Hand-over note: customer visit, small VTOL aircraft

The customer supplies model aircraft by catalogue to hobby pilots, college flight labs and small survey teams. Many of their buyers have no runway. They want a radio-controlled fixed-wing aeroplane that takes off and lands vertically, then flies on its wing. They expect to sell 3,000 a year.

What it has to do:
- Carry 1 kg of payload. Take-off mass with that payload no more than 3.5 kg.
- Span 1,200 mm, length no more than 1.25 m.
- Lift at least 1.25 times its loaded weight, so that it still climbs in gusts, and turn on the spot in hover.
- Hover for 10 minutes or cruise for 25 minutes on one charge.
- Keep the fuselage level in hover and in cruise, because a camera looks ahead.
- Give full control at 120 km/h.
- Come apart in the field without tools into pieces no longer than 650 mm. Only the battery may need plugging in by hand.
- Take knocks from short grass and gravel. Dry weather only.
- Show a red light on the left and a green one on the right, from ahead round to the side.

What it must accept:
- The pack they already sell: six cells, 22.2 V, 7.8 Ah, 150 x 50 x 50 mm, 800 g.
- A 19 mm wide camera, a flight controller with holes 30.5 mm square, and three-pin servo plugs at 2.54 mm.

The customer runs a general model and light-products factory: machining, sheet metal, casting, printing, plastics and foam moulding, woodwork, composites, textiles and board assembly. Its suppliers cover standard fasteners, bearings, tube, wire, motors, servos and radio parts.

# The design

**1. What has to be lifted**

I budget 2,750 g ready to fly. With 1 kg of payload that is 3,750 g, or 36.8 N, already 250 g over the limit. I size for this higher figure.

- Hover: 36.8 / 3 = 12.3 N a rotor. Full thrust is 20 N a rotor, and every mount is sized for that.
- Pull-out at 4 g: 147 N on the wing.

**2. Three rotors, of which two tilt**

- Four fixed lift rotors and a pusher need two more motors and controllers: 2 x (82 + 12) = 188 g. They save two tilt servos, 78 g, so the aircraft gains 110 g and carries four idle propellers in cruise.
- A tail-sitter needs no tilt joint, but turns the camera through 90 degrees.
- I choose two tilting front rotors and a fixed rear one that stops in cruise.

Tilting the front pair 15 degrees in opposite senses gives 12.3 x sin 15° x 0.434 m = 1.4 N m of yaw.

**3. Where the rotors stand**

The tilt axes lie 123 mm behind the nose datum and the rear rotor 693 mm. Three equal thrusts centre at (2 x 123 + 693) / 3 = 313 mm. The balance mark is at 315 mm, a third of the mean chord.

The front rotors stand 217 mm from the middle with 254 mm propellers. Tilted forward, the blades pass the nose by 30 mm; 305 mm propellers would leave 5 mm. The wing tapers from a 280 mm chord at the root to 177 mm near the tip, about 0.27 m² in all. At a lift coefficient of 1.2 it stalls near 13.5 m/s.

**4. A tilt joint without a linkage**

The joint turns 105 degrees. A push-rod crank would end 52 degrees off square, with 0.61 of its leverage. So the servo lies across the arm's tip with its output on the tilt axis.

- A U-shaped bracket straddles it, cut from 38.1 x 31.75 x 3.175 mm channel in 6063-T6. One cheek is driven; the other turns on a 3 x 8 x 4 mm flanged bearing.
- Thrust passes through the axis, so it loads the servo's output bearing but not its gears. The gears carry the motor's weight, about 0.1 kg x 9.81 x 0.04 m = 0.04 N m, gyroscopic moments and the propeller's side force in slanting flow. It gives 0.5 N m steadily and 1.5 N m at peak; the last two loads are still to be worked out.
- A lug stops the aft tilt at 15 degrees, with the blade tips about 6 mm above the wing.

**5. Hover thrust into the spars, not the foam**

Each arm is a 26 x 24 x 1.5 mm 6063-T6 tube. It slides on a 6 mm birch plywood rib glued to both spar sleeves, which lie 179 and 257 mm behind the tilt axis.

- Rear spar: 20 x 179 / 78 = 46 N down. Main spar: 66 N up.
- The root is 155 mm inboard. The 12 x 10 mm main tube sees 66 x 155 / 88 mm³ = 116 N/mm², and the 8 x 6 mm rear tube 46 x 155 / 34.4 mm³ = 207 N/mm².
- At 4 g half the lift, 73.5 N, acts about 200 mm outboard of the root. The main spar alone would see 73.5 x 200 / 88 = 167 N/mm².

Unidirectional carbon tube bears about 600 N/mm² in bending, 2.9 times the highest of these; the supplier has to confirm that for these tubes.

**6. A foam skin with hard points**

Composite shells would be lighter for their stiffness, but 3,000 aircraft a year means laying up thousands of wings by hand. Moulded foam takes knocks and forms bays, cable ways and seats in one shot. Glass-filled nylon goes where loads enter: roots, saddles, boom ends and tail housing. Each wing has a separate lower panel, so that hollows, servo and wiring can be reached before it is closed.

**7. Coming apart without loose wires**

- Wings slide on the spars and latch. Each root carries a three-pin connector for peaks of 30 A between two strips of four signal pins, and locating pegs enter first.
- The boom is 22 x 20 mm carbon tube. Its size follows from the connector row, about 13 mm wide and 11.5 mm high. The rear rotor stresses it by only 20 x 110 / 331 mm³ = 7 N/mm².
- Two keys with 5 degree flanks take up the rotary play at each boom end. The two ends are keyed differently, so it can't go in reversed. Sprung buttons hold it.
- The fin lifts off its socket when two side buttons are pressed.
- The front hatch overlaps the rear one, so one lock holds both.

**8. Control surfaces**

Throw is 20 degrees. At 120 km/h an aileron needs about 681 Pa x 0.018 m² x 0.06 m x 0.17 = 0.125 N m, where 0.17 is an assumed hinge-moment coefficient. A 17 mm servo arm on a 24.5 mm horn makes that 0.09 N m at a servo with a 0.35 N m peak.

Hinges are 0.1 mm film across a 1.6 mm gap. At full throw the film strains 0.05 x 0.35 / 1.6 = 1.1%. The fin turns as a whole about its mean quarter chord, which keeps its servo load low. Flaps are hinged but delivered shut, with bays for servos.

**9. Current and cooling**

Full thrust takes about 24 A a motor, so 75 A with the servos. At 10 C the pack gives 7.8 x 10 = 78 A, only 3 A more. The brief names no discharge rate, so the customer has to confirm it, and the draw is to be measured. The connector takes peaks of 90 A. Controllers of 25 A would have 1 A to spare, so they are of 35 A, which leaves 35 - 24 = 11 A. Each has a 30 A fuse. Multirotor controllers of 35 A for six cells are sold in 16 x 32 x 7 mm, which fits the arms' 23 x 21 mm bore. The front controllers sit in the arms over cooling slots, the rear one just ahead of the pod's air outlet.

**Making 3,000 a year**

- Foam: pod, nose, hatches, wings and tail surfaces, moulded with cores and slides for bays and seats.
- Injection moulding: glass-filled nylon for fittings and propellers, ASA for covers and lock, nylon for horns and clevises, acetal for the tail button, polycarbonate for the tip lenses. The process asks for draft, and for walls as even as each part allows.
- Laser: plywood deck, tray, keeper and arm ribs; aluminium rudder arm.
- Sawn extrusion, then milled: arms and tilt brackets.
- Milled: rear motor mount. Turned: fin socket. Bent wire: push-rods. Coiled wire: lock spring. Die-cut: hinge film.
- Boards: one power board and two light boards with LEDs; their small components are not drawn.
- Bought: motors, servos, controllers, receivers, carbon tube, connectors, bearings and fasteners.

**Order of assembly**

1. Build the deck with its boards, and close the boom socket round its connectors.
2. Glue tray, deck, boom socket and root sockets into the pod halves, and close the pod.
3. Glue sleeves, arm rib, servo and lights into each wing, then the panel and root rib. Hang aileron and flap on their film, fit horn and rod, and glue on the upper saddle.
4. Fit tilt servo and controller to the cradle, slide the arm over them, add bracket and motor. Plug in the leads, slide the arm on to its rib and screw on the lower saddle.
5. Clamp the rear motor to the boom, and close the tail housing round servos and tailplane. Then fit the elevator's rod.
6. Fit boom, tail, fin, spars and wings, then battery, hatches, nose and propellers.

**Getting at things later**

An arm comes off by its screws and two plugs. The rear motor's screws face the boom, so its mount is loosened, turned a quarter to the left and slid off over the tail plug. Its leads have no slack for that, so they are cut first and rejoined.

**Check against the brief**

- Payload 1 kg: not shown. Lift is judged below, and the pack leaves only 59 mm of bay length ahead of the battery plug. The customer is to be asked whether the payloads fit there; if not, the bay must grow. The pack's two straps don't reach the payload there, so the tray has a third strap for it, which keeps it from sliding in flight. Payload there moves the balance about 1 x 78 / 3.75 = 21 mm forward; its effect on trim is to be tested.
- Take-off mass 3.5 kg: missed, at 3.75 kg. At 3.5 kg it carries 750 g. Foam density decides this: at 150 g a litre I estimate 3.15 kg empty and 4.15 kg loaded. The foam must be light enough for 3.5 - 1 = 2.5 kg empty; its density is to be worked out, and may cost stiffness.
- Span 1,200 mm: met. Length: met, 1,094 mm without the propellers and about 1,115 mm with the front blades furthest forward, against 1,250 mm.
- Lift 1.25 times weight: met by calculation at 3.75 kg, down to 22.2 V. With the payload forward each front rotor carries 0.35 of the weight, so the ratio is 20 / (0.35 x 36.8) = 1.55. At 22.2 V I expect 17 N a rotor, or 1.32, and less as the pack empties; thrust is to be tested down to the landing voltage. At 4.15 kg that falls to 1.19, a miss that the lighter foam must mend.
- Turning on the spot: met, 1.4 N m, less about 0.2 N m one way for the odd rotor's torque.
- Hover 10 minutes: to be tested. At 55% efficiency each rotor takes about 220 W, and 80% of 173 Wh lasts 12.5 minutes.
- Cruise 25 minutes: to be tested. It allows 330 W on average.
- Level fuselage: met in hover. In cruise the wing sets its angle, which rises as speed falls; to be tested.
- Control at 120 km/h: to be tested. The elevator loads its servo most, by 681 x 0.023 x 0.055 x 0.17 x 15 / 20.25 = 0.11 N m of 0.35 N m.
- No tools, pieces under 650 mm, only the battery plugged by hand: met. The pod is longest at 578 mm.
- Knocks: to be tested. Dry weather: met, with open cooling slots.
- Lights: met by layout; brightness to be tested.
- Pack, controller pattern and servo plugs: met. Camera: met for width; its seat has no screw holes, so its hold is to be tested.
- 3,000 a year: the processes suit it, but the hours of gluing and assembly are to be worked out; not costed.

Trade-offs: the motors are rated 25 A, only 1 A above full thrust, so their heat there is to be tested. Losing a rotor in hover loses the aircraft. The flight controller must then stop the other two, and the manual must tell people to keep well clear of a hover. This stays open until the customer says whether it will do; if not, each rotor needs a second motor and propeller. Tilted forward, the front blades reach 127 - 81 = 46 mm below the skids, so it must land with them upright. The flight controller must not arm with them forward, and must stop them and turn them up before any landing without hover; none of this is programmed yet. On the ground it lies on its curved belly and can rock back about 5 degrees, until the tail touches. The pack has no protection board and relies on fuses and low-voltage cut-offs.

**To be done next**

The model that follows doesn't have the lighter foam yet, and both steps hold up its release.

1. Program the motor stops and the bar on arming, and try them on a tethered aircraft. Try turning the stopped rotors up in a glide, high over open ground.
2. Settle the foam and weigh a first aircraft.

design.py (build123d, millimetres) builds the pieces and their assembly, and ends with product, the parts list, where each made piece names the folder of its shop programs. Part 1 of 4:

FILE: design.py
"""Tilt-rotor VTOL model aeroplane. x runs along the span to the left tip, y from the nose aft, z up from the skids."""
import math
from functools import cache

from build123d import *


def slope(degrees):
    return math.tan(math.radians(degrees))


SIDES = (1, -1)  # left, right
DRAFT = 1
GAP = 0.4  # between foam pieces that come apart
PLY = 3
PILOT = 1.7  # for the 2.2 tapping screws
PASS, M2_PASS, M3_PASS = 2.4, 2.2, 3.2

# Pod. Rows: y, half width, top, widest line, chine, middle of the skid, bottom, depth of the belly between the skids
SEAM = 68  # the halves of pod and tail housing meet at the height of the boom's axis
NOSE_END, POD_END = 96, 574
NOSE_ROWS = [(5, 39, 76, 60, 50, 30, 45, 1), (14, 47.5, 89, 62, 39, 36, 33, 2), (32, 53, 97, 64, 28, 40, 20, 3), (60, 59, 106, 66, 23, 43, 9, 3), (NOSE_END, 63, 115, SEAM, 21, 45, 4, 3)]
POD_ROWS = [NOSE_ROWS[-1], (160, 68, 129, SEAM, 20, 47, 1, 3), (230, 70.5, 140, SEAM, 20, 47, 0, 3), (300, 71, 143, SEAM, 21, 46, 2, 3), (370, 68, 139, SEAM, 25, 42, 7, 3),
            (440, 58, 128, SEAM, 33, 34, 16, 3), (510, 40, 110, SEAM, 44, 23, 31, 1.5), (POD_END, 18.5, 86.5, SEAM, 58, 9, 50.5, 0.3)]
POD_FULLNESS = 3
BAY_HALF = 50
BAY_PLAN = [(BAY_HALF, 80), (BAY_HALF, 380), (44, 405), (35, 452), (30, 480)]
BAY_FLOOR, REAR_FLOOR, BAY_STEP = 17, [(370, 17), (470, 33)], 298
SIDE_ROOM_PLAN, SIDE_ROOM_Z = [(55, 124), (59, 160), (60, 208)], (26, 90)  # the walls are thinned beside the battery
DECK_Z, DECK_END, LEDGE = 40, 474, 6
NOSE_ROOM = [(36, 37.6, 34, 86), (56, 40, 19, 88), (NOSE_END, 44, BAY_FLOOR, 92)]  # y, half width, floor, ceiling
SCOOP = [(0, 69), (18, 69), (22, 28.5), (40, 20), (72, 10), (72, -5), (0, -5)]
SCOOP_HALF = 31
CHIN = [(0, 74), (26, 15), (0, 15)]  # the cheeks slope back under the brow
CAMERA_Y, CAMERA_Z, CAMERA_FRAME, CAMERA_DEEP = 13, 50, 34, 18
VENT_X, VENT_Z, VENT = 25, 52, (7, 24)
SIDE_PLATE_AT, SIDE_PLATE_TURN, SIDE_PLATE = (59.4, 64, 57.5), 5.9, (63, 20, 2)
SIDE_SCREW_FROM_END, ANCHOR_LONG, ANCHOR_FLANGE = 9, 16.5, (14, 1.5)
BELLY_Y, BELLY_Z, BELLY = 245, 3.6, (76, 64, 2)
BELLY_HOLES, BELLY_BOSSES = (70, 16, 2, 4), (44, 40, 2, 2)
INLET_AT, OUTLET_AT, HOOD = (0, 35, 94), (0, 494, 111.5), (13, 17, 30)  # hood: half width at the mouth and at the back, length
AERIAL_HOLE_Y = 76

# Hatches and their lock
SILL = 112
SILL_LINE = [(NOSE_END, 92), (200, SILL)]
FRONT_HATCH_PLAN = [(90, 80), (90, 318), (38, 320), (30, 357)]
REAR_HATCH_PLAN = [(90, 300), (90, 405), (36, 407), (28, 436)]
LIP = 6
HATCH_WALL, HATCH_ROOM_HALF, HATCH_ROOMS = 7, 43, [(120, 186), (192, 260)]  # a rib stands between the rooms
HATCH_CEILING = 127  # round the lock
LOCK_Y, LOCK_Z, LOCK_PLATE, LOCK_DEEP = 294, 143.4, (16, 50, 1.6), 15
LOCK_STEM, LOCK_PINS_Y, LOCK_TRAVEL, HANDLE_T = (-8, 12), (-5.5, 8), 5, 4  # the stem's front and back
LOCK_FOOT = (8, -18, 17, 1.5)  # under the grip, across the slot: width, front, back, thickness
LOCK_HOOK, LOCK_RAMP = 4.2, 20  # reach, and degrees from upright
LOCK_PIN, LOCK_PIN_Z = (2, 8), -LOCK_DEEP - 1.1
LOCK_SPRING_Z, LOCK_SPRING = LOCK_Z - 7, (3.6, 0.35, 10.2, 13.5)  # outside, wire, fitted and free length
LOCK_SLOT = (HANDLE_T + 0.4, LOCK_STEM[1] - LOCK_STEM[0] + LOCK_SPRING[2])
LOCK_SLOT_Y = LOCK_STEM[1] - LOCK_SLOT[1] / 2
KEEPER_Y, KEEPER = 315, (122, 16, 4)

# Connectors of wings and boom: an MR30 stands upright between two strips of four pins at 2.54 mm
POWER_FACE, POWER_NOSE, POWER_PITCH = (5.2, 11.5), (3.9, 10.2), 3.5
SIGNAL_X, SIGNAL_PITCH, SIGNAL_PIN, SIGNAL_BASE, SIGNAL_TAIL = 5.3, 2.54, 0.64, 2.5, 3
SIGNAL_FACE = (SIGNAL_PITCH, 4 * SIGNAL_PITCH)
PLUG_LONG, SOCKET_LONG, NOSE_LONG = 9, 8, 6  # the sockets' noses stand out of pod and tail, and the plugs lie sunk in wings and boom
SEAT_PLAY, SEAT_LEAD_IN, SEAT_LEDGE, SEAT_FLOOR = 0.25, 0.3, 0.5, 1.5
COLLAR, COLLAR_ROOM = (17, 15.2), (19, 15.6)

# Wing: Clark Y section on a flat underside. Per cent of the chord, and height as a part of the thickness
WING_Z, WING_THICK, EDGE = 70, 0.117, 3.2
WING_LE, LE_SWEEP, WING_TE, TE_SWEEP = 216.5, slope(4.3), 510, slope(-7.6)
WING_ROOT, WING_PANEL_END, HALF_SPAN = 64.5, 560, 600
UPPER = [(100, 0), (85, 0.34), (70, 0.63), (50, 0.9), (30, 1), (18, 0.955), (10, 0.835), (5, 0.7), (1.25, 0.53), (0, 0.376)]
LOWER = [(1.25, 0.225), (5, 0.105), (10, 0.046), (18, 0.009), (28, 0)]
TIP_ROWS = [(570, 259.6, 433.6, 70.3, 19.8), (580, 261.5, 425, 71.3, 17.5), (588, 265.5, 402, 73, 14), (594, 272, 373, 74.8, 10.4), (598, 282, 351, 76.4, 7.2),
            (HALF_SPAN, 293, 334, 77.6, 4.8)]  # x, front, back, underside, thickness
ROOT_CORNER, ROOT_TAIL = 392, (40, 506)  # behind the rib the root follows the pod
RIB_T = 2.5
SPAR_Z = 82
SPARS = [(302, 12, 560), (380, 8, 500)]  # y, diameter, length
SLEEVE_ENDS, OUTER_SPAR_FROM, OUTER_SPAR_LONG = (330, 250.2), 280.2, 200
FRONT_CELLS, REAR_CELLS, CELL_SKIN = [(92, 192), (242, 360), (368, 480), (488, 536)], [(92, 133), (143, 250), (258, 337), (408, 548)], 4.5
AFT_CELLS, AFT_CELLS_Y = [(72, 96), (162, 250)], 393  # behind the rear spar
PLUG_Y, LATCH_Y, LATCH_Z, LATCH = 272, 341, 84, (8, 1.4, 1)  # latch: width, thickness, barb
LATCH_CATCH, LATCH_PLAY, LATCH_SLOT = 38, 0.3, 3.5  # the barb catches by 0.85, and the slot's floor stops it after 1.3
ROOT_PEGS, ROOT_PEG = [(256, 82), (358, 90)], (4, 8.5)  # they enter before the connectors
PANEL_INSET, PANEL_END, PANEL_BACK, PANEL_MARGIN = 18, 558, 424, 13
SERVO_LEAD_Y, CROSSING_X = 316, 82
BAYS = [(170, 338), (129, 402), (374, 335)]  # for a receiver or video transmitter, for a flap servo, and under the aileron servo, which comes out through it
BAY_COVER, BAY_TAPER, FINGER_NOTCH = (56, 34, 5.9), 4, (5, 10, 2)
FLAP_SERVO_ROOM = (40, 24)
TAPE, TAPE_WIDE, TAPE_GROOVE = 0.1, 12, 1.2  # the hinges are tape with an adhesive for polypropylene, not webs of the foam, as foam so thin doesn't fill
HINGE_GAP = 1.6  # where the tape bends: by 1.1% at full throw
AILERON_TAPE, FLAP_TAPE, ELEVATOR_TAPE = 296, 162, 414
HINGE_Z = WING_Z + TAPE_GROOVE
AILERON_X, AILERON_LINE, AILERON_SWEEP, SURFACE_GAP, BEVEL = (256, 560), 460.5, slope(-9), 2.5, 26
FLAP_X, FLAP_LINE, FLAP_SWEEP, FLAP_SHORT = (78, 245), 449, slope(-6.7), 18  # the flap ends short of the trailing edge
LENS_LINE = [(547, 261.3), (570, 263), (579, 265.2), (586, 269), (591.5, 276.5), (595, 289), (596, 305), (596, 324)]
LIGHT_AT, LIGHT_SLIT, LIGHT_BOARD_T = (550, 262, 78.4), 2.4, 1  # the board lies flat in a slit behind the lens
LIGHT_FRONT, LIGHT_BACK = [(0, 0), (20, 1.4), (29, 3.6), (35.7, 7.3), (41, 14.7), (44.6, 27), (45, 34)], [(36, 34), (33, 19.5), (27, 13), (18, 10.5), (0, 10.5)]
LIGHT_PADS, LIGHT_LEAD_Y = [(4.6, 8.4), (1.8, 8.4)], 283  # plus, minus
FLAP_GRIP = 0.5  # longer than its recess at each end
BALANCE_MARK = (112, 315)  # at a third of the mean chord, over the rotors' centre of thrust

# Linkages
THROW = 20
HORN_X, AILERON_ROD_RUN = 406, 70
HORN_HOLES, HORN_FOOT_Y, HORN_SEAT, HORN_PEG, HORN_BASE, HORN_PLATE_T = (24.5, 20.25), 18, 7.8, (4.2, 8), (8, 15), 1.5
ARM_HOLES = (17, 15, 11)
ROD_D, ROD_JOG, ROD_BEND_R, ROD_TIP, ROD_THREAD = 1.4, 6, 2.1, 5, 8
CLEVIS_LONG, CLEVIS_WIDE, CLEVIS_HIGH, CLEVIS_SLOT, CLEVIS_GRIP = 24, 5.6, 4.4, 2.6, 7
SERVO, SERVO_AXIS, SERVO_DOWN, SERVO_EARS, SERVO_HOLES = (22.8, 12.2, 22.7), 6.1, 15.9, 32.3, 27.8  # 23 x 12 micro servo
SERVO_MIDDLE = SERVO_AXIS - SERVO[0] / 2
SERVO_SPLINE, SERVO_COLLAR, SERVO_ARM_TOP, SERVO_ARM_T, CROSS_ARM_T = 4.8, 10.8, 15, 1.5, 3.4
SERVO_ARM_MIDDLE = SERVO_ARM_TOP - SERVO_ARM_T / 2

# Arms and tilt joints, about the tilt axis
ARM_X, TILT_Y, TILT_Z = 217, 123, 81
ARM, ARM_WALL, ARM_CHAMFER, ARM_FROM, ARM_TO = (26, 24), 1.5, 2.5, 34, 139
ARM_SLOTS = [(-5, 76), (5, 76), (-5, 92), (5, 92), (0, 121), (0, 132)]
ARM_SLOT, LEAD_HOLE_Y, LEAD_HOLE = (3.6, 9), 54, 10
GROMMET = (7, 14, 2)  # bore, and the flanges' diameter and thickness
LEAD_CLIP, LEAD_TIE, LEAD_BUNDLE = (4, 0.9, 7, 6.8), (2.5, 1), 3.8  # clip: bore, wall, width, from screw to loop; tie: width, thickness
# The rib's tongue fills the arm's height and is notched over the cooling slots; its body takes both spar sleeves
ARM_RIB = [(105, -9), (108, -10.4), (116, -10.4), (118, -7), (135, -7), (136.5, -10.4), (138.8, -10.4), (138.8, -6.8), (167, -7.8), (266, -7.8), (266, 9), (197, 15), (173, 15), (153, 13.5), (139, 10.4), (108, 10.4), (105, 9)]
ARM_RIB_T, ARM_RIB_WINDOW = 6, (224, 42, 8)  # window: middle, length, height
KEEL_SCREWS = [(-6, 110), (6, 110)]
CRADLE_SCREW_Y, CRADLE_SCREW_Z = 40, 6.2
SADDLE_T, SADDLE_FRONT, SADDLE_SCREW, SADDLE_JOINT = 1.8, 226, (16, 284), 84
SADDLE_TOP_T = 1.2  # under the blades' tips
UPPER_SADDLE_PLAN = [(26, 220), (26, 240), (23, 282), (14, 299)]
LOWER_SADDLE_PLAN = [(26, 220), (26, 240), (22, 286), (17, 293)]
TILT_SERVO, TILT_SERVO_AXIS, TILT_SERVO_FLOOR, TILT_SERVO_SCREW_Y = (24.5, 35, 15), 7.5, -12, 21
CRADLE_X, CRADLE_HALF, CRADLE_FRONT = (-14, 13), 11, -10
CRADLE_TONGUE, CRADLE_SHELF, TILT_STOP = (46, 2.4), (14, 100, 1.6), (3, 8, 13)  # end, thickness; width, end, thickness; width, and from and to under the bracket's web
CHANNEL, CHANNEL_WALL = (38.1, 31.75), 3.175  # 1 1/2 x 1 1/4 x 1/8 inch channel
BRACKET_LONG, BRACKET_TOP, CHEEK_R = 22, 23, 8.5
CHEEK_WINDOW = (11, 5, 12)  # length, height, above the axis
LEAD_TIE_AT = (-(CHANNEL[0] + LEAD_BUNDLE) / 2, -7.77, CHEEK_WINDOW[2])  # the leads' middle, on the strut before the window
CHEEK = CHANNEL[0] / 2 - CHANNEL_WALL
CHEEK_KNEE = BRACKET_TOP - CHANNEL_WALL - 2
HORN_SCREW_R, DISC_HOLE, SHAFT_HOLE = 5.5, 6, 8
BEARING, BEARING_FLANGE, BEARING_SEAT = (3, 8, 4), (9.5, 0.9), 8.03  # F693ZZ
BEARING_BOSS = 0.4  # leaves 0.6 between the flange and the inside of the cheek, for the scatter of channel and servo
TILT_RANGE = [-15, 90]

# Motors and propellers
MOTOR_D, MOTOR_BASE, MOTOR_SEAT, MOTOR_BELL_Z, MOTOR_SHAFT, MOTOR_HOLES = 35.5, 5.5, 27.5, 8.5, 16, 9.5  # 3110 outrunner: four M3 on a 19 circle, M5 shaft
PROP_HUB, PROP_BORE = (14, 9), 5.02
BLADE = [(4.5, 10, 0, 4.4, 4.5), (15, 16, 26, 3.8, 5), (28, 30, 34, 3.2, 5.5), (45, 27, 28, 2.8, 5.5), (70, 21, 19, 2.3, 5.8), (100, 13.5, 13.6, 1.8, 6.3), (122, 8, 11.2, 1.4, 6.8), (127, 4, 10.8, 1.1, 7)]  # radius, chord, angle, thickness, height
BLADE_EDGE = 0.8

# Boom
BOOM_D, BOOM_BORE, BOOM_FROM, BOOM_TO, BOOM_SEAT = 22, 20, 500, 858, 22.2
BOOM_PLUG_FLANGE, BOOM_PLUG_SPIGOT, KEY_TAPER = 5, 8, 5
BOOM_PLUG_CORES = (8.7, 1.8, 3.5)  # they even out the flange's wall: from the axis, diameter, depth
BOOM_KEYS, TAIL_KEYS = [(3, 1.2), (3, 1.2)], [(5, 0.7), (3, 0.7)]  # width and height, left and right: neither end of the boom enters the other's socket
BUTTON_Y, BUTTON_D, BUTTON_TOP, BUTTON_HOLES = (520, 836), 6, 13.4, (6.1, 6.2)  # holes: in the boom, and in the sockets
BUTTON_TRAVEL = round(BUTTON_TOP - BOOM_SEAT / 2, 1)
BUTTON_RAMP, BUTTON_LIP = (6.6, 7), (10, 9, 15.8)  # width, length; the lip's height over the axis
SOCKET_FROM, SOCKET_TO, SOCKET_D, SOCKET_FLANGE = 486, 583, 26.6, (19, 562, 1.8)
SOCKET_SCREW_X, SOCKET_SCREWS_Y, SOCKET_BOSS = 15.6, (506, 558), (5.6, 9)
PLUNGER_D, PLUNGER_STEM, PLUNGER_TOP = 6.6, (SOCKET_D - BOOM_SEAT) / 2, 113
PLUNGER_FOOT = SEAM + BUTTON_TOP
PLUNGER_FLANGE_Z = PLUNGER_FOOT + PLUNGER_STEM + 2
REAR_LEAD_Y = 671
REAR_Y, MOUNT_TOP, MOUNT_PLATE, MOUNT_RING, MOUNT_LUG = 693, 15.5, (24, 24, 3), (26, 7), (12, 20.5, 3.175)  # lug: width, reach, slit
MOUNT_FILLET, CLAMP_SCREW_Z = 2.5, -16.5
MOUNT_KEYWAYS, MOUNT_KEYWAY_DEEP = (7, 5.5), 1  # for the tail plug's keys: widths under the plate and at the slit
MOUNT_KEYWAY_Z = BOOM_D / 2 + MOUNT_KEYWAY_DEEP - MOUNT_LUG[2] / 2

# Tail
TAIL_ROWS = [(0, 874, 1041, 15), (252, 916, 1041, 11.5)]  # x, front, back, thickness
TAIL_TIP_ROWS = [TAIL_ROWS[1], (258, 918.5, 1041, 10), (262, 923, 1041, 7.5), (264, 932, 1041, 4)]
SYMMETRIC = [(100, 0), (80, 0.44), (60, 0.76), (40, 0.97), (25, 0.99), (12, 0.83), (5, 0.59), (1.25, 0.32)]
ELEVATOR_Y, ELEVATOR_HALF, ELEVATOR_Z, ELEVATOR_HORN_X = 986, 212, SEAM - 4, -15
STRIP = (416, 1, 7)
TAIL_SPAR_Y, TAIL_SPAR = 947.5, (6, 4, 400)  # between the elevator servo and the fin's socket
TAIL_BUTTON_CAP, TAIL_BUTTON_BOSS = (7.5, 1.3), (9.2, 15.4, 1)  # diameter and height; the boss's height over the axis, and its roof
TAIL_BUTTON_STEM, TAIL_BUTTON_SLIT, TAIL_BUTTON_BARB = 4.4, 1.8, 0.4
HOUSING_FRONT, HOUSING_JOINT, HOUSING_WALL = 810, 866, 1.8
HOUSING_ROWS = [(HOUSING_JOINT, 14.6, 14.4, 2.1), (890, 14.6, 13.8, 3), (920, 14, 13.6, 3.4), (946, 13, 13.4, 3.2), (964, 11, 12.4, 2.7), (974, 7.5, 10.5, 2.3), (979, 3.5, 8, 2)]  # y, half width, half height, fullness
FLANGE_PLAN = [(12, 876), (17, 884), (38, 916), (17, 954), (13, 974), (6, 980)]
FLANGE_T, FLANGE_SEAT = 1.5, 7.3
LUG_SCREW, WAIST_SCREW, FLANGE_SCREW = (15.5, 815), (9.5, 876), (29, 916)
RUDDER_SERVO_Y, ELEVATOR_SERVO_Y, TAIL_SERVO_Z = 900, 923, SEAM + 5
FIN_Y, FIN_PEG_Y, FIN_Z = 956, 874, 93
FIN_ROWS = [(FIN_Z, 862, 1031, 14), (265, 979, 1098, 9)]  # z, front, back, thickness
FIN_TIP_ROWS = [FIN_ROWS[1], (268, 982, 1099, 8), (270, 986, 1099, 6), (271, 992, 1098, 4)]
SHOE_PLAN = [(3.5, 862), (6, 872), (8, 896), (8.4, 922), (8.4, 968)]
SHOE_SIDE = [(860, FIN_Z), (860, 99), (896, 103), (922, 113), (958, 113), (969, 104), (969, FIN_Z)]
SHOE_WALL, SHOE_FLOOR = 1.5, 2
FIN_PIN, FIN_SOCKET_SHANK, FIN_SOCKET_SEAT, FIN_SOCKET_HEAD = (4, 32), 7, 81.5, (10, 3)
FIN_SOCKET_NECK, FIN_SOCKET_COLLAR, FIN_SOCKET_BORE, FIN_PIN_SEAT, FIN_PIN_DRILL = 8, 2, 4.03, (4, 16), 3.8
FIN_BOSS_D, FIN_BOSS_FOOT = 8, (8.6, 5.5)  # foot: length and height of the web that ties the boss to the walls
FIN_BUTTON_D, FIN_BUTTON_FACE, FIN_BUTTON_Z, FIN_BUTTON_PLAY = 10, 10, 107, 0.3
FIN_BUTTON_X, FIN_BUTTON_T, FIN_BUTTON_BAR_Z = 5.3, 1.6, 100.5  # the rocker's inner face and thickness
FIN_BUTTON_STEM, FIN_BUTTON_BAR, FIN_BUTTON_FOOT, FIN_HOOK = 4, (5.5, 1.8, 1), (2.8, 8), 0.85  # bar: length, height, thickness
RUDDER_ARM, RUDDER_ARM_SCREW, RUDDER_SLOT = (9, 40, 1.9), 7, (14, 37.5, 4.2)

# Inside the pod
TRAY, TRAY_Y = (76, 192), 198
BATTERY, BATTERY_Y, STRAP_Y, STRAP = (50, 150, 50), 132, (120, 188), (20, 1.5)  # the pack reaches into the nose, and slides under its straps to trim
PAYLOAD_STRAP_Y = 240  # between the belly plate's bosses
STACK_Y, STACK_HOLES, STANDOFFS = 341, 30.5, (15, 10, 8)  # lower, upper, and the upper one's stud; 30.5 mm flight controller pattern
POWER_BOARD, POWER_BOARD_Y, CONTROLLER = (70, 100, 1.6), 4, (37, 37, 1.6)
POWER_BOARD_Z = DECK_Z + PLY + STANDOFFS[0]
CONTROLLER_Z = POWER_BOARD_Z + POWER_BOARD[2] + STANDOFFS[1]
ESC, REAR_ESC_Y, ARM_ESC_Y = (16, 32, 7), 452, 86
SERVO_CONNECTOR, ARM_CONNECTOR_Y, ARM_CONNECTOR_Z = (2.6, 26, 8), 125, (4.5, -5.4)  # three pins at 2.54 mm, plugged together; heights of the MR30 and of the servo's connector on the rib's tongue
RECEIVER_AT, GPS_Y, GPS, GPS_CEILING = (24, 413), 385, (26, 26, 9), 124
BATTERY_PLUG, BATTERY_SOCKET, BATTERY_PINS, BATTERY_PINS_Y, BATTERY_PIN_HOLE = (20.8, 18, 10.4), (24.6, 2.5), 10.9, -32, 3.8  # XT90PW-M; the socket's reach before and behind its pins
BATTERY_TABS, BATTERY_TAB_SLOT = (18.9, 9.4), (0.6, 1.4)  # its anchor tabs: apart, and before the pins
BATTERY_PLUG_Y = STACK_Y + BATTERY_PINS_Y - BATTERY_SOCKET[0]
WING_PADS, REAR_PADS, SUPPLY_HEADER = [(30, -5), (30, -13)], [(4.5, 19), (-4.5, 19)], (27, 11)  # on the power board: plus, minus
CONVERTER_X, CONVERTER_Y, SERVO_PADS = 23, 32, [(-2.5, 18.5), (2.5, 18.5)]  # pads: about each 6 V converter


# ---------------------------------------------------------------- plain bodies

def block(x0, x1, y0, y1, z0, z1):
    return Solid.make_box(abs(x1 - x0), abs(y1 - y0), abs(z1 - z0), Plane((min(x0, x1), min(y0, y1), min(z0, z1))))


def peg(at, along, d, length, draft=0):
    """A round pin or hole from at; with draft it narrows as it goes."""
    plane = Plane(at, z_dir=along)
    return Solid.make_cone(d / 2, d / 2 - length * slope(draft), length, plane) if draft else Solid.make_cylinder(d / 2, length, plane)


def prism(plane, points, depth, draft=0, both=False, radius=0):
    """An outline on a plane, extruded."""
    with BuildPart() as body:
        with BuildSketch(plane) as outline:
            Polygon(*points, align=None)
            if radius:
                fillet(outline.vertices(), radius)
        extrude(amount=depth, taper=draft, both=both)
    return body.part


def both_sides(half):
    """A plan that is given by its left half."""
    return [*half, *[(-x, y) for x, y in reversed(half)]]


def corners(width, length, x=0, y=0):
    return [(x + a * width / 2, y + b * length / 2) for a, b in ((1, -1), (1, 1), (-1, 1), (-1, -1))]


def upright(plan, z0, z1, draft=0, radius=0):
    return prism(Plane.XY.offset(z0), plan, z1 - z0, draft, radius=radius)


def across(outline, half):
    """A side view (y, z) carried across the middle plane."""
    return prism(Plane.YZ.offset(-half), outline, 2 * half)


def handed(shape, side):
    return shape if side > 0 else shape.mirror(Plane.YZ)


def flipped(shape):
    """From above the seam to below it."""
    return shape.mirror(Plane.XY.offset(SEAM))


def lines(points):
    return [Edge.make_line(a, b) for a, b in zip(points, points[1:])]


UP, DOWN, AFT, FORE, LEFT, RIGHT = (0, 0, 1), (0, 0, -1), (0, 1, 0), (0, -1, 0), (1, 0, 0), (-1, 0, 0)


# ---------------------------------------------------------------- skins

def end_to_end(*lofts):
    """Lofts that share their end sections, as one solid."""
    faces = [face for body in lofts for face in body.faces()]
    middles = [face.center(CenterOf.MASS) for face in faces]
    return Solid(Shell([face for face, middle in zip(faces, middles) if sum((middle - other).length < 0.05 for other in middles) == 1])).fix()


def crown(y, half, base, top, fullness):
    """The top of a section, from the left to the right: 2 is an ellipse, more is squarer. It leans in from the base."""
    turns = [math.radians(a) for a in (0, 4, 14, 28, 45, 62, 76, 86)]
    left = [(half * math.cos(t) ** (2 / fullness) - 0.02 * (top - base) * math.sin(t) ** (2 / fullness) * math.cos(t), base + (top - base) * math.sin(t) ** (2 / fullness)) for t in turns]
    points = [Vector(x, y, z) for x, z in [*left, (0, top), *[(-x, z) for x, z in reversed(left)]]]
    return Edge.make_spline(points, parameters=list(range(len(points))))


def hull(y, half, top, widest, chine, skid, bottom, sunk):
    """The corners under a section's widest line: side, chamfer, skid and belly."""
    left = [(half, widest), (half - 1.2, chine), (skid + 3, bottom), (skid - 3, bottom), (skid - 6, bottom + sunk)]
    return [Vector(x, y, z) for x, z in both_sides(left)]


def dome(y, half, base, top, fullness):
    return Wire([crown(y, half, base, top, fullness), Edge.make_line((-half, y, base), (half, y, base))])


@cache
def pod_top_skin():
    return Solid.make_loft([dome(y, half, SEAM, top, POD_FULLNESS) for y, half, top, *_ in POD_ROWS])


@cache
def pod_bottom_skin():
    return Solid.make_loft([Wire.make_polygon(hull(*row)) for row in POD_ROWS])


def nose_skin():
    sections = [Wire([crown(row[0], row[1], row[3], row[2], POD_FULLNESS), *lines(hull(*row)[::-1])]) for row in NOSE_ROWS]
    return end_to_end(Solid.make_loft(sections[:2], ruled=True), Solid.make_loft(sections[1:]))


def grown(points, by):
    """Points of a section, moved outward."""
    near = [(points[max(k - 1, 0)], points[min(k + 1, len(points) - 1)]) for k in range(len(points))]
    return [(u + by * (b[1] - a[1]) / math.dist(a, b), v - by * (b[0] - a[0]) / math.dist(a, b)) for (u, v), (a, b) in zip(points, near)]


def wing_row(x):
    front, back = WING_LE + LE_SWEEP * x, WING_TE + TE_SWEEP * x
    return x, front, back, WING_Z, WING_THICK * (back - front)


def aerofoil(x, front, back, bottom, thick, grow=0):
    shape = [(front + (back - front) * c / 100, bottom + thick * h + EDGE * c / 100) for c, h in UPPER] + [(front + (back - front) * c / 100, bottom + thick * h) for c, h in LOWER]
    shape = grown(shape, grow)
    points = [Vector(x, y, z) for y, z in [*shape[:-1], (shape[-1][0], bottom - grow)]]
    steps = [-math.sqrt(c) for c, _ in UPPER] + [math.sqrt(c) for c, _ in LOWER]
    return Wire([Edge.make_spline(points, parameters=steps), *lines([points[-1], Vector(x, points[0].Y, bottom - grow), points[0]])])


@cache
def wing_taper(grow=0):
    return Solid.make_loft([aerofoil(*wing_row(x), grow) for x in (30, WING_PANEL_END)], ruled=True)


@cache
def wing_tip():
    return Solid.make_loft([aerofoil(*row) for row in [wing_row(WING_PANEL_END), *TIP_ROWS]])


@cache
def wing_skin():
    return end_to_end(wing_taper(), wing_tip())


def streamline(at, front, back, thick, place, grow=0):
    """A symmetric section of the tail; place turns (station, y, thickness) into a point."""
    top = [(front + (back - front) * c / 100, (thick - EDGE * 0.3) * h / 2 + EDGE * c / 200) for c, h in SYMMETRIC]
    points = [place(at, y, t) for y, t in grown([*top, (front, 0), *[(y, -t) for y, t in reversed(top)]], grow)]
    steps = [-math.sqrt(c) for c, _ in SYMMETRIC] + [0] + [math.sqrt(c) for c, _ in reversed(SYMMETRIC)]
    return Wire([Edge.make_spline(points, parameters=steps), Edge.make_line(points[-1], points[0])])


def lying(x, y, t):
    return Vector(x, y, SEAM + t)


def standing(z, y, t):
    return Vector(t, y, z)


@cache
def tail_taper(grow=0):
    rows = [(-TAIL_ROWS[1][0], *TAIL_ROWS[1][1:]), *TAIL_ROWS]
    return Solid.make_loft([streamline(*row, lying, grow) for row in rows], ruled=True)


@cache
def tail_skin():
    tip = Solid.make_loft([streamline(*row, lying) for row in TAIL_TIP_ROWS])
    return end_to_end(tail_taper(), tip, handed(tip, -1))


def fin_skin():
    return end_to_end(Solid.make_loft([streamline(*row, standing) for row in FIN_ROWS], ruled=True), Solid.make_loft([streamline(*row, standing) for row in FIN_TIP_ROWS]))


def housing_body(wall=0):
    """The upper half of the tail housing behind the boom; with a wall, the room inside it."""
    rows = HOUSING_ROWS[:-1] if wall else HOUSING_ROWS
    return Solid.make_loft([dome(y - 0.5 * bool(wall) * (y == HOUSING_JOINT), half - wall, SEAM - 0.5 * bool(wall), SEAM + high - wall, n) for y, half, high, n in rows])


# ---------------------------------------------------------------- places

def hinge_place(side, x, line, sweep):
    """On a swept hinge line at the station x: local x along the hinge, local y aft."""
    return Location((side * x, line + sweep * x, HINGE_Z), (0, 0, side * math.degrees(math.atan(sweep))))


def aileron_place(side):
    return hinge_place(side, HORN_X, AILERON_LINE, AILERON_SWEEP)


def flap_place(side):
    return hinge_place(side, sum(FLAP_X) / 2, FLAP_LINE, FLAP_SWEEP)


def frame(origin, x, z):
    return Plane(origin, x_dir=x, z_dir=z).location


def aileron_servo_place(side):
    return aileron_place(side) * frame((-side * (ROD_JOG / 2 + SERVO_ARM_MIDDLE), -AILERON_ROD_RUN, SPAR_Z - HINGE_Z), FORE, (side, 0, 0))


def side_plate_place(side):
    turn = math.radians(SIDE_PLATE_TURN)
    return frame((side * SIDE_PLATE_AT[0], *SIDE_PLATE_AT[1:]), (side * math.sin(turn), math.cos(turn), 0), (side * math.cos(turn), -math.sin(turn), 0))


def arm_place(side):
    return Location((side * ARM_X, TILT_Y, TILT_Z))


ELEVATOR_PLACE = Location((ELEVATOR_HORN_X, ELEVATOR_Y, ELEVATOR_Z))
INLET_PLACE, OUTLET_PLACE = Location(INLET_AT), Location(OUTLET_AT, (0, 0, 180))
AILERON_ROD_RISE = HINGE_Z + HORN_HOLES[0] - SPAR_Z - ARM_HOLES[0]
AILERON_ROD, ELEVATOR_ROD = math.hypot(AILERON_ROD_RUN, AILERON_ROD_RISE), ELEVATOR_Y - ELEVATOR_SERVO_Y  # from pin to pin
MOTOR_SCREWS = [(a * MOTOR_HOLES * math.sqrt(0.5), b * MOTOR_HOLES * math.sqrt(0.5)) for a in SIDES for b in SIDES]
STACK_SCREWS = corners(STACK_HOLES, STACK_HOLES)
TAIL_SERVO_PLACES = [frame((0, RUDDER_SERVO_Y, TAIL_SERVO_Z), AFT, UP), frame((0, ELEVATOR_SERVO_Y, TAIL_SERVO_Z), FORE, UP)]
TAIL_SERVO_EARS = [(place * Pos(SERVO_MIDDLE + end * SERVO_HOLES / 2, 0, 0)).position.Y for place in TAIL_SERVO_PLACES for end in SIDES]


# ---------------------------------------------------------------- connectors' seats

CONNECTOR_ROW = [(0, POWER_FACE), *[(side * SIGNAL_X, SIGNAL_FACE) for side in SIDES]]


def connector_seats(depths, length):
    """Under z = 0. Each connector passes a lead-in and goes down to a ledge at its depth, and its leads leave by a window."""
    with BuildPart() as seats:
        for (x, (width, high)), deep in zip(CONNECTOR_ROW, depths):
            add(upright(corners(width + SEAT_PLAY, high + SEAT_PLAY, x), 0, -deep, DRAFT * 0.6))
            add(upright(corners(width + SEAT_PLAY + 2 * SEAT_LEAD_IN, high + SEAT_PLAY + 2 * SEAT_LEAD_IN, x), 0, -2 * SEAT_LEAD_IN, 35))
            add(upright(corners(width - 2 * SEAT_LEDGE, high - 2 * SEAT_LEDGE, x), -deep + 0.1, -length))
    return seats.part


def plug_seats():
    return connector_seats([PLUG_LONG, *2 * [NOSE_LONG + SIGNAL_BASE]], PLUG_LONG + SEAT_FLOOR)


def socket_seats():
    return connector_seats(3 * [SOCKET_LONG], SOCKET_LONG + SEAT_FLOOR)


def root_face(side, out):
    """Where the wing's connectors meet; out is the way of its own z."""
    return frame((side * (WING_ROOT - RIB_T), PLUG_Y, SPAR_Z), AFT, out)


def collar_room(x0, x1):
    return prism(Plane.YZ.offset(x0), corners(*COLLAR_ROOM, PLUG_Y, SPAR_Z), x1 - x0)


# ---------------------------------------------------------------- pod

def side_plate_seat(side):
    length, high, thick = SIDE_PLATE
    return block(-SIDE_SCREW_FROM_END - GAP, length - SIDE_SCREW_FROM_END + GAP, -high / 2 - 0.6, high / 2 + 0.6, -thick, 60).moved(side_plate_place(side))


def boom_socket_seat():
    half, end, thick = SOCKET_FLANGE
    with BuildPart() as seat:
        add(peg((0, BAY_PLAN[-1][1] - 5, SEAM), AFT, SOCKET_D, 130))
        add(block(-half, half, SOCKET_FROM, end, SEAM - thick, SEAM + thick))
        d, high = SOCKET_BOSS
        add([block(-half, half, y - d / 2 - 0.4, y + d / 2 + 0.4, SEAM - high - 0.2, SEAM + high + 0.2) for y in SOCKET_SCREWS_Y])
    return seat.part


def lower_bay():
    """The battery bay and the electronics bay with its ledge for the deck"""
    with BuildPart() as bay:
        add(upright(both_sides(BAY_PLAN), DECK_Z, SEAM + 1))
        floor = [(BAY_STEP, BAY_FLOOR), *REAR_FLOOR, (POD_END, REAR_FLOOR[-1][1]), (POD_END, DECK_Z), (BAY_STEP, DECK_Z)]
        add(upright(both_sides([(x - LEDGE, y) for x, y in BAY_PLAN]), 0, DECK_Z) & across(floor, BAY_HALF))
        add(block(-BAY_HALF, BAY_HALF, BAY_PLAN[0][1], BAY_STEP, BAY_FLOOR, DECK_Z))
        add(upright(both_sides(SIDE_ROOM_PLAN), SIDE_ROOM_Z[0], SEAM + 1))
        for y in (*STRAP_Y, PAYLOAD_STRAP_Y):
            add(block(-32, 32, y - STRAP[0] / 2 - 1, y + STRAP[0] / 2 + 1, BAY_FLOOR - 2, BAY_FLOOR))
    return bay.part


def make_pod_bottom():
    with BuildPart() as pod:
        add(pod_bottom_skin())
        add([lower_bay(), boom_socket_seat()], mode=Mode.SUBTRACT)
        add([side_plate_seat(side) for side in SIDES], mode=Mode.SUBTRACT)
        with BuildSketch(Plane.XY.offset(BELLY_Z + BELLY[2])):
            with Locations((0, BELLY_Y)):
                RectangleRounded(BELLY[0] + 1.2, BELLY[1] + 1.2, 2)
        extrude(amount=-10, mode=Mode.SUBTRACT)
        with Locations((0, BELLY_Y, BELLY_Z + BELLY[2] + 3)), GridLocations(*BELLY_BOSSES):
            Cylinder(3.2, 7, mode=Mode.SUBTRACT)
    return pod.part


def upper_bay():
    with BuildPart() as bay:
        add(upright(both_sides(BAY_PLAN[:-1]), SEAM - 1, SILL))
        add(upright(both_sides(BAY_PLAN[-2:]), SEAM - 1, SILL - 10))
        add(upright(both_sides(SIDE_ROOM_PLAN), SEAM - 1, SIDE_ROOM_Z[1], 8 * DRAFT))
    return bay.part


def above_sill():
    return across([(NOSE_END - 16, SILL_LINE[0][1]), *SILL_LINE, (POD_END, SILL), (POD_END, 200), (NOSE_END - 16, 200)], 100)


def hatch_plan(half, gap=0):
    with BuildPart() as plan:
        with BuildSketch(Plane.XY.offset(SEAM)) as outline:
            Polygon(*both_sides([(x + gap, y + gap) for x, y in half]), align=None)
            fillet(outline.vertices().filter_by_position(Axis.X, -40, 40), 6)
        extrude(amount=120)
    return plan.part


def root_pocket(side):
    """Takes the wing's root and the socket plate, with the ways for spars, plug and latch."""
    floor = WING_ROOT - 2 * RIB_T
    section = Face(aerofoil(0, *wing_row(WING_ROOT - RIB_T)[1:], GAP))
    with BuildPart() as pocket:
        add(Solid.extrude(section, (120, 0, 0)))
        add(block(0, 120, wing_row(WING_ROOT)[1] + 30, ROOT_TAIL[1], SEAM - 1, WING_Z + 2))
        add(upright([(floor, 200), (floor, ROOT_CORNER + GAP), (WING_ROOT - GAP, ROOT_CORNER + GAP), (ROOT_TAIL[0] - GAP, ROOT_TAIL[1]), (120, ROOT_TAIL[1]), (120, 200)], 0, 200), mode=Mode.INTERSECT)
        for y, d, _ in SPARS:
            add(peg((BAY_HALF - 2, y, SPAR_Z), LEFT, d + 4.4, 14))
        add(collar_room(BAY_HALF - 2, floor + 1))
        add([peg((BAY_HALF - 2, y, z), LEFT, ROOT_PEG[0] + 1, 14) for y, z in ROOT_PEGS])
        add(block(BAY_HALF - 2, floor + 1, LATCH_Y - 6.5, LATCH_Y + 6.5, LATCH_Z - 4.2, LATCH_Z + 3.6))
    return handed(pocket.part, side)


def hood_seat(place, duct_from, duct_to):
    mouth, back, length = HOOD
    with BuildPart() as seat:
        add(upright(both_sides([(mouth, -6), (mouth, 0), (back, length)]), 0, 40))
        add(block(-9, 9, duct_from, duct_to, -16, 0))
    return seat.part.moved(place)


def plunger_room():
    return peg((0, BUTTON_Y[0], PLUNGER_FLANGE_Z), DOWN, 11, 20)


def make_pod_top():
    with BuildPart() as pod:
        add(pod_top_skin())
        add(above_sill() & hatch_plan([(90, 70), *REAR_HATCH_PLAN[1:]], GAP), mode=Mode.SUBTRACT)
        add([upper_bay(), boom_socket_seat()], mode=Mode.SUBTRACT)
        for side in SIDES:
            add(root_pocket(side), mode=Mode.SUBTRACT)
        add(upright(corners(KEEPER[0] + GAP, KEEPER[1] + GAP, 0, KEEPER_Y), SILL - KEEPER[2], SILL + 1), mode=Mode.SUBTRACT)
        add(hood_seat(OUTLET_PLACE, 15, 26), mode=Mode.SUBTRACT)
        add(plunger_room(), mode=Mode.SUBTRACT)
        add(peg((0, BUTTON_Y[0], PLUNGER_FLANGE_Z), UP, PLUNGER_D + GAP, 40, -DRAFT / 2), mode=Mode.SUBTRACT)
    return pod.part


def nose_room():
    return Solid.make_loft([Wire.make_polygon([(half, y, low), (half, y, high), (-half, y, high), (-half, y, low)]) for y, half, low, high in NOSE_ROOM], ruled=True)


def nose_side_seat(side):
    return side_plate_seat(side).fuse(peg((side * 36, SIDE_PLATE_AT[1] + 1, SIDE_PLATE_AT[2]), (side, 0, 0), 7.6, 30))


def nose_top_seats():
    return [hood_seat(INLET_PLACE, 6, 24), block(-2, 2, AERIAL_HOLE_Y - 3, AERIAL_HOLE_Y + 3, 86, 140)]


def make_nose():
    room_half = NOSE_ROOM[-1][1]
    with BuildPart() as nose:
        add(nose_skin())
        add([across(SCOOP, SCOOP_HALF), across(CHIN, 60)], mode=Mode.SUBTRACT)
        add(nose_room(), mode=Mode.SUBTRACT)
        with BuildSketch(Plane.XZ.offset(-CAMERA_Y - CAMERA_DEEP)):
            with Locations((0, CAMERA_Z)):
                RectangleRounded(CAMERA_FRAME + 0.2, CAMERA_FRAME + 0.2, 7)
        extrude(amount=CAMERA_DEEP, mode=Mode.SUBTRACT)
        with BuildSketch(Plane.XZ.offset(-NOSE_ROOM[0][0] - 1)):
            with Locations((0, CAMERA_Z)):
                RectangleRounded(26, 26, 5)
            with Locations((VENT_X, VENT_Z), (-VENT_X, VENT_Z)):
                SlotOverall(VENT[1], VENT[0], rotation=90)
        extrude(amount=22, mode=Mode.SUBTRACT)
        for side in SIDES:
            add(block(side * room_half, side * (BAY_HALF - 0.2), NOSE_END, NOSE_END + 10, 26, 64))  # tongues that locate it in the pod
            add(nose_side_seat(side), mode=Mode.SUBTRACT)
        add(nose_top_seats(), mode=Mode.SUBTRACT)
    return nose.part


def hatch_rooms():
    """Over the battery, and round the lock"""
    inside = Solid.make_loft([dome(y, half - HATCH_WALL / 2, SEAM, top - HATCH_WALL, POD_FULLNESS) for y, half, top, *_ in POD_ROWS])
    rooms = [block(-HATCH_ROOM_HALF, HATCH_ROOM_HALF, front, back, 80, 160) & inside for front, back in HATCH_ROOMS]
    return [*rooms, block(-HATCH_ROOM_HALF, HATCH_ROOM_HALF, HATCH_ROOMS[-1][1] - 1, KEEPER_Y - 10, 80, HATCH_CEILING), upright(corners(40, 80, 0, LOCK_Y + 5), 80, HATCH_CEILING, radius=6)]


def make_front_hatch():
    (front, low), (knee, high) = SILL_LINE
    with BuildPart() as hatch:
        add(pod_top_skin())
        add(above_sill() & hatch_plan(FRONT_HATCH_PLAN), mode=Mode.INTERSECT)
        add(across([(front + 14, low + 4), (knee, high + 1), (280, high + 1), (280, high - LIP), (knee, high - LIP), (front + 14, low - LIP + 2.7)], BAY_HALF - 1))  # lip
        add(across([(front - 11, low), (front + 1, low), (front + 1, low + 3), (front + 16, low + 5), (front + 16, low - LIP), (front - 11, low - LIP)], 30))  # tongue under the nose
        add(hatch_rooms(), mode=Mode.SUBTRACT)
        add(upright(corners(LOCK_PLATE[0] + GAP, LOCK_PLATE[1] + GAP, 0, LOCK_Y), LOCK_Z - LOCK_PLATE[2], 160, radius=3), mode=Mode.SUBTRACT)
        add(upright(corners(LOCK_SLOT[0] + 4.4, LOCK_SLOT[1] + 4.4, 0, LOCK_Y + LOCK_SLOT_Y), 100, 160), mode=Mode.SUBTRACT)
    return hatch.part


def make_rear_hatch():
    with BuildPart() as hatch:
        add(pod_top_skin())
        add(above_sill() & hatch_plan(REAR_HATCH_PLAN), mode=Mode.INTERSECT)
        add(hatch_plan(FRONT_HATCH_PLAN, GAP), mode=Mode.SUBTRACT)
        add(upright(both_sides([(BAY_HALF - 1, 340), (BAY_HALF - 1, 378), (42, 404), (22, 410), (20, 446)]), SILL - LIP, SILL))  # lip, the ledge under the front hatch, and the tongue
        add(upright(corners(GPS[0] + 6, GPS[1] + 8, 0, GPS_Y), 100, GPS_CEILING, radius=3), mode=Mode.SUBTRACT)
    return hatch.part


def make_lock_guide():
    with BuildPart() as guide:
        with BuildSketch():
            RectangleRounded(*LOCK_PLATE[:2], 3)
        extrude(amount=-LOCK_PLATE[2])
        add(upright(corners(LOCK_SLOT[0] + 4.2, LOCK_SLOT[1] + 4.2, 0, LOCK_SLOT_Y), -LOCK_PLATE[2], -LOCK_DEEP, DRAFT / 2))
        add(upright(corners(LOCK_SLOT[0] + 0.3, LOCK_SLOT[1] + 0.3, 0, LOCK_SLOT_Y), -LOCK_DEEP, 0, DRAFT * 0.6), mode=Mode.SUBTRACT)
    return guide.part


def make_hatch_handle():
    """The grip is pushed forward against the spring to draw its hook from under the keeper. Its foot slides on the guide's plate, and two pins under the guide."""
    width, toe, rear, sole = LOCK_FOOT
    (front, back), under_keeper, heel = LOCK_STEM, SILL - KEEPER[2] - 0.3 - LOCK_Z, -LOCK_DEEP - 4
    hook, tip = back + LOCK_HOOK, under_keeper - 1 - LOCK_HOOK / slope(LOCK_RAMP)
    with BuildPart() as handle:
        with BuildSketch(Plane.YZ) as outline:
            Polygon((toe, 0.1), (-4, 16), (21, 16), (rear, 0.1), (back, 0.1), (back, under_keeper), (hook, under_keeper), (hook, under_keeper - 1), (back, tip), (back - 5, tip), (back - 11, heel), (front, heel), (front, 0.1),
                    align=None)
            fillet(outline.vertices().group_by(Axis.Y)[-1], 2.5)
            Polygon((-8, 4.5), (-1.5, 11.5), (14.5, 11.5), (12.5, 4.5), align=None, mode=Mode.SUBTRACT)
            with Locations(*[(y, LOCK_PIN_Z) for y in LOCK_PINS_Y]):
                Circle(LOCK_PIN[0] / 2 - 0.02, mode=Mode.SUBTRACT)
        extrude(amount=HANDLE_T / 2, both=True)
        add(prism(Plane.YZ, [(toe, 0.1), (rear, 0.1), (rear, sole), (toe, sole)], width / 2, DRAFT * 0.6, both=True))
        add(peg((0, front, LOCK_SPRING_Z - LOCK_Z), FORE, 2.4, LOCK_SPRING[2] - LOCK_TRAVEL))  # carries the spring and ends the travel
    return handle.part


def make_lock_spring():
    with BuildPart() as spring:
        with BuildSketch():
            Circle(LOCK_SPRING[0] / 2)
            Circle(LOCK_SPRING[0] / 2 - LOCK_SPRING[1], mode=Mode.SUBTRACT)
        extrude(amount=LOCK_SPRING[2])
    return spring.part


def make_keeper():
    with BuildPart() as keeper:
        with BuildSketch():
            RectangleRounded(*KEEPER[:2], 2)
        extrude(amount=KEEPER[2])
    return keeper.part


def make_battery_tray():
    with BuildPart() as tray:
        with BuildSketch():
            RectangleRounded(*TRAY, 5)
            with Locations(*[(side * (BATTERY[0] + PLY) / 2, y - TRAY_Y) for side in SIDES for y in (*STRAP_Y, PAYLOAD_STRAP_Y)]):
                Rectangle(PLY, STRAP[0] + 0.2, mode=Mode.SUBTRACT)
            with GridLocations(0, 44, 1, 4):
                RectangleRounded(26, 30, 6, mode=Mode.SUBTRACT)
        extrude(amount=PLY)
    return tray.part


def make_deck():
    plan = [(BAY_HALF - 0.3, BAY_STEP), *[(x - 0.3, y) for x, y in BAY_PLAN[1:-1]], (30.7, DECK_END)]
    with BuildPart() as deck:
        with BuildSketch():
            Polygon(*both_sides(plan), align=None)
            with Locations((0, STACK_Y)):
                Circle(10, mode=Mode.SUBTRACT)
                with Locations(*STACK_SCREWS):
                    Circle(1.7, mode=Mode.SUBTRACT)
            with Locations((-20, 408), (-21, 438), (21, 440)):
                RectangleRounded(14, 22, 5, mode=Mode.SUBTRACT)
            with Locations((0, STACK_Y)), GridLocations(62, 0, 2, 1):
                RectangleRounded(16, 64, 6, mode=Mode.SUBTRACT)
        extrude(amount=PLY)
    return deck.part


def make_camera_frame():
    """Seat for a 19 mm camera; its face lies on z = 0 and looks to +z."""
    with BuildPart() as seat:
        with BuildSketch(Plane.XY.offset(-CAMERA_DEEP)):
            RectangleRounded(CAMERA_FRAME, CAMERA_FRAME, 7)
        extrude(amount=CAMERA_DEEP, taper=DRAFT)
        fillet(seat.edges().group_by(Axis.Z)[-1], 1.5)
        with BuildSketch(Plane.XY.offset(-CAMERA_DEEP)):
            RectangleRounded(CAMERA_FRAME - 3.2, CAMERA_FRAME - 3.2, 5.4)
        extrude(amount=CAMERA_DEEP - 1.8, taper=DRAFT, mode=Mode.SUBTRACT)
        for side in SIDES:
            add(upright(corners(1.4, 16, side * 10.2), -1.8, -12, DRAFT * 0.6))
        with BuildSketch(Plane.XY.offset(-1.8)):
            Circle(6.3)
            with PolarLocations(7, 4):
                SlotOverall(5, 3)
        extrude(amount=1.8, mode=Mode.SUBTRACT)
    return seat.part


def make_side_plate():
    length, high, thick = SIDE_PLATE
    with BuildPart() as plate:
        with BuildSketch():
            with Locations((length / 2 - SIDE_SCREW_FROM_END, 0)):
                RectangleRounded(length, high, 1.5)
            Circle(PASS / 2, mode=Mode.SUBTRACT)
        extrude(amount=-thick)
        add(peg((0, 0, 0), DOWN, 4.8, 0.8), mode=Mode.SUBTRACT)
    return plate.part


def anchor_hollow():
    return peg((0, 0, 0), UP, 2.8, ANCHOR_LONG - 8, DRAFT)


def make_nose_anchor():
    flange_d, flange = ANCHOR_FLANGE
    with BuildPart() as anchor:
        add(peg((0, 0, 0), UP, flange_d, flange))
        add(peg((0, 0, flange), UP, 5.4, ANCHOR_LONG - flange, DRAFT))
        add(anchor_hollow(), mode=Mode.SUBTRACT)
        add(peg((0, 0, ANCHOR_LONG), DOWN, PILOT + 0.05, 8, DRAFT / 2), mode=Mode.SUBTRACT)
    return anchor.part


def make_belly_plate():
    """Carries the optional wheels or floats."""
    with BuildPart() as plate:
        with BuildSketch():
            RectangleRounded(*BELLY[:2], 1.5)
            with GridLocations(*BELLY_HOLES):
                Circle(1.1, mode=Mode.SUBTRACT)
        extrude(amount=BELLY[2])
        with BuildSketch(Plane.XY.offset(BELLY[2])):
            with GridLocations(*BELLY_BOSSES):
                Circle(3)
                Circle(1.2, mode=Mode.SUBTRACT)
        extrude(amount=6, taper=DRAFT)
    return plate.part

def hood_body(wall=0):
    """A scoop on z = 0 with its mouth at y = 0; with a wall, the room under it."""
    mouth, back, length = HOOD
    rows = [(-20 * bool(wall), mouth - wall, 8 - wall), (length - wall, back - wall, 10.5 - wall)]
    if wall:
        rows.insert(1, (0, *rows[0][1:]))
    slant = lambda y: 1 if y <= 0 else -0.4
    return Solid.make_loft([Wire.make_polygon([(half, y, 0), (half - 3, y + slant(y), high), (3 - half, y + slant(y), high), (-half, y, 0)]) for y, half, high in rows], ruled=True)


def make_air_inlet():
    with BuildPart() as inlet:
        add(hood_body())
        with BuildSketch(Plane.XY.offset(7.8)):
            with Locations((0, 10)):
                SlotOverall(11, 4, rotation=90)
        with BuildSketch(Plane.XY.offset(22)):
            with Locations((0, 10)):
                SlotOverall(6, 3, rotation=90)
        loft()  # aerial fin
        fillet(inlet.edges().group_by(Axis.Z)[-1], 1.2)
        add(hood_body(1.5), mode=Mode.SUBTRACT)
    return inlet.part


def make_air_outlet():
    with BuildPart() as outlet:
        add(hood_body())
        add(hood_body(1.5), mode=Mode.SUBTRACT)
        with BuildSketch(Plane.XY.offset(5)):
            with Locations((0, 12)), GridLocations(9.5, 0, 2, 1):
                RectangleRounded(7.5, 8, 1.5)
        extrude(amount=8, mode=Mode.SUBTRACT)
    return outlet.part


def collar(x, y, z, width, high, length, way):
    """A drafted rectangular body along x."""
    return prism(Plane.YZ.offset(x), corners(width, high, y, z), way * length, DRAFT * 0.6)


def root_socket(side):
    face, back = WING_ROOT - RIB_T, WING_ROOT - 2 * RIB_T
    deep = back - BAY_HALF
    with BuildPart() as socket:
        add(prism(Plane.YZ.offset(back), [(250, 71), (390, 71), (390, 95), (345, 101), (300, 102), (270, 100), (250, 95)], RIB_T, radius=4))
        for y, d, _ in SPARS:
            add(peg((back, y, SPAR_Z), RIGHT, d + 4.2, deep, DRAFT * 0.6))
            add([peg((face, y, SPAR_Z), RIGHT, d + 0.45, deep + RIB_T, DRAFT * 0.6), peg((face, y, SPAR_Z), RIGHT, d + 1.6, 1.2, 35)], mode=Mode.SUBTRACT)
        add(collar(back, PLUG_Y, SPAR_Z, *COLLAR, SOCKET_LONG + SEAT_FLOOR - RIB_T, -1))
        add(socket_seats().moved(root_face(1, LEFT)), mode=Mode.SUBTRACT)
        add(collar(back, LATCH_Y, LATCH_Z + 0.05, LATCH[0] + 4.2, LATCH_SLOT + 3.5, back - LATCH_CATCH, -1))
        add(collar(face, LATCH_Y, LATCH_Z + 0.05, LATCH[0] + 0.6, LATCH_SLOT, face - LATCH_CATCH, -1), mode=Mode.SUBTRACT)
        add([peg((face, y, z), RIGHT, ROOT_PEG[0] + 0.15, RIB_T) for y, z in ROOT_PEGS], mode=Mode.SUBTRACT)
    return handed(socket.part, side)


def make_left_root_socket():
    return root_socket(1)


def make_right_root_socket():
    return root_socket(-1)


def make_power_board():
    with BuildPart() as board:
        with BuildSketch():
            with Locations((0, POWER_BOARD_Y)):
                RectangleRounded(*POWER_BOARD[:2], 3)
            with Locations(*STACK_SCREWS):
                Circle(M3_PASS / 2, mode=Mode.SUBTRACT)
            with Locations((0, BATTERY_PINS_Y)), GridLocations(BATTERY_PINS, 0, 2, 1):
                Circle(BATTERY_PIN_HOLE / 2, mode=Mode.SUBTRACT)
            with Locations((0, BATTERY_PINS_Y - BATTERY_TABS[1])), GridLocations(BATTERY_TABS[0], 0, 2, 1):
                SlotOverall(*BATTERY_TAB_SLOT[::-1], rotation=90, mode=Mode.SUBTRACT)
        extrude(amount=POWER_BOARD[2])
    return board.part


# ---------------------------------------------------------------- wings

def panel_edges(x):
    """The front and the back of the wing's lower panel; outboard it runs beside the aileron's hinge."""
    return wing_row(x)[1] + PANEL_INSET, min(PANEL_BACK, AILERON_LINE + AILERON_SWEEP * x - PANEL_MARGIN)


def panel_plan(gap=0):
    front = [(x + gap, panel_edges(x)[0] - gap) for x in (40, PANEL_END)]
    knee = (PANEL_BACK + PANEL_MARGIN - AILERON_LINE) / AILERON_SWEEP
    return front + [(x + gap, panel_edges(x)[1] + gap) for x in (PANEL_END, knee, 40)]


def wing_heights(x, y):
    """The lower and the upper surface."""
    _, front, back, bottom, thick = wing_row(x)
    c = 100 * (y - front) / (back - front)
    height = lambda table: next((h0 + (h1 - h0) * (c - c0) / (c1 - c0) for (c0, h0), (c1, h1) in zip(table, table[1:]) if c0 <= c <= c1), 0)
    return bottom + thick * height(LOWER), bottom + thick * height(UPPER[::-1]) + EDGE * c / 100


def cell(span, edges):
    """A hollow between two ribs; edges gives its front and back at a station."""
    sections = []
    for x in span:
        front, back = edges(x)
        roof = [(x, y, wing_heights(x, y)[1] - CELL_SKIN) for y in (back, (front + back) / 2, front)]
        sections.append(Wire.make_polygon([(x, y, wing_heights(x, y)[0] + CELL_SKIN) for y in (front, back)] + roof))
    return Solid.make_loft(sections, ruled=True)


def wing_cells():
    (main_y, _, _), (rear_y, _, _) = SPARS
    ahead = lambda x: (panel_edges(x)[0] + 5, main_y - 11)
    behind = lambda x: (main_y + 11, rear_y - 9 if x < SLEEVE_ENDS[1] else panel_edges(x)[1] - 5)
    aft = lambda x: (AFT_CELLS_Y, panel_edges(x)[1] - 5)
    return [cell(span, edges) for spans, edges in ((FRONT_CELLS, ahead), (REAR_CELLS, behind), (AFT_CELLS, aft)) for span in spans]


def root_trim():
    return upright([(0, 200), (WING_ROOT, 200), (WING_ROOT, ROOT_CORNER), ROOT_TAIL, (0, ROOT_TAIL[1] + 10)], 50, 120)


def servo_pocket():
    """In the left wing's coordinates, with the slot for the servo's arm and the rod's bend."""
    with BuildPart() as pocket:
        add(block(SERVO_AXIS - SERVO[0] - 0.1, SERVO_AXIS + 0.1, -SERVO[1] / 2, SERVO[1] / 2, -SERVO_DOWN - 0.1, SERVO_COLLAR + 8))
        add(block(SERVO_MIDDLE - SERVO_EARS / 2 - 0.3, SERVO_MIDDLE + SERVO_EARS / 2 + 0.3, -SERVO[1] / 2, SERVO[1] / 2, -0.2, 2.7))
        add(block(-16, 15, -30, 0, SERVO_ARM_MIDDLE - 4.3, SERVO_ARM_MIDDLE + 4.55))
    return pocket.part.moved(aileron_servo_place(1))
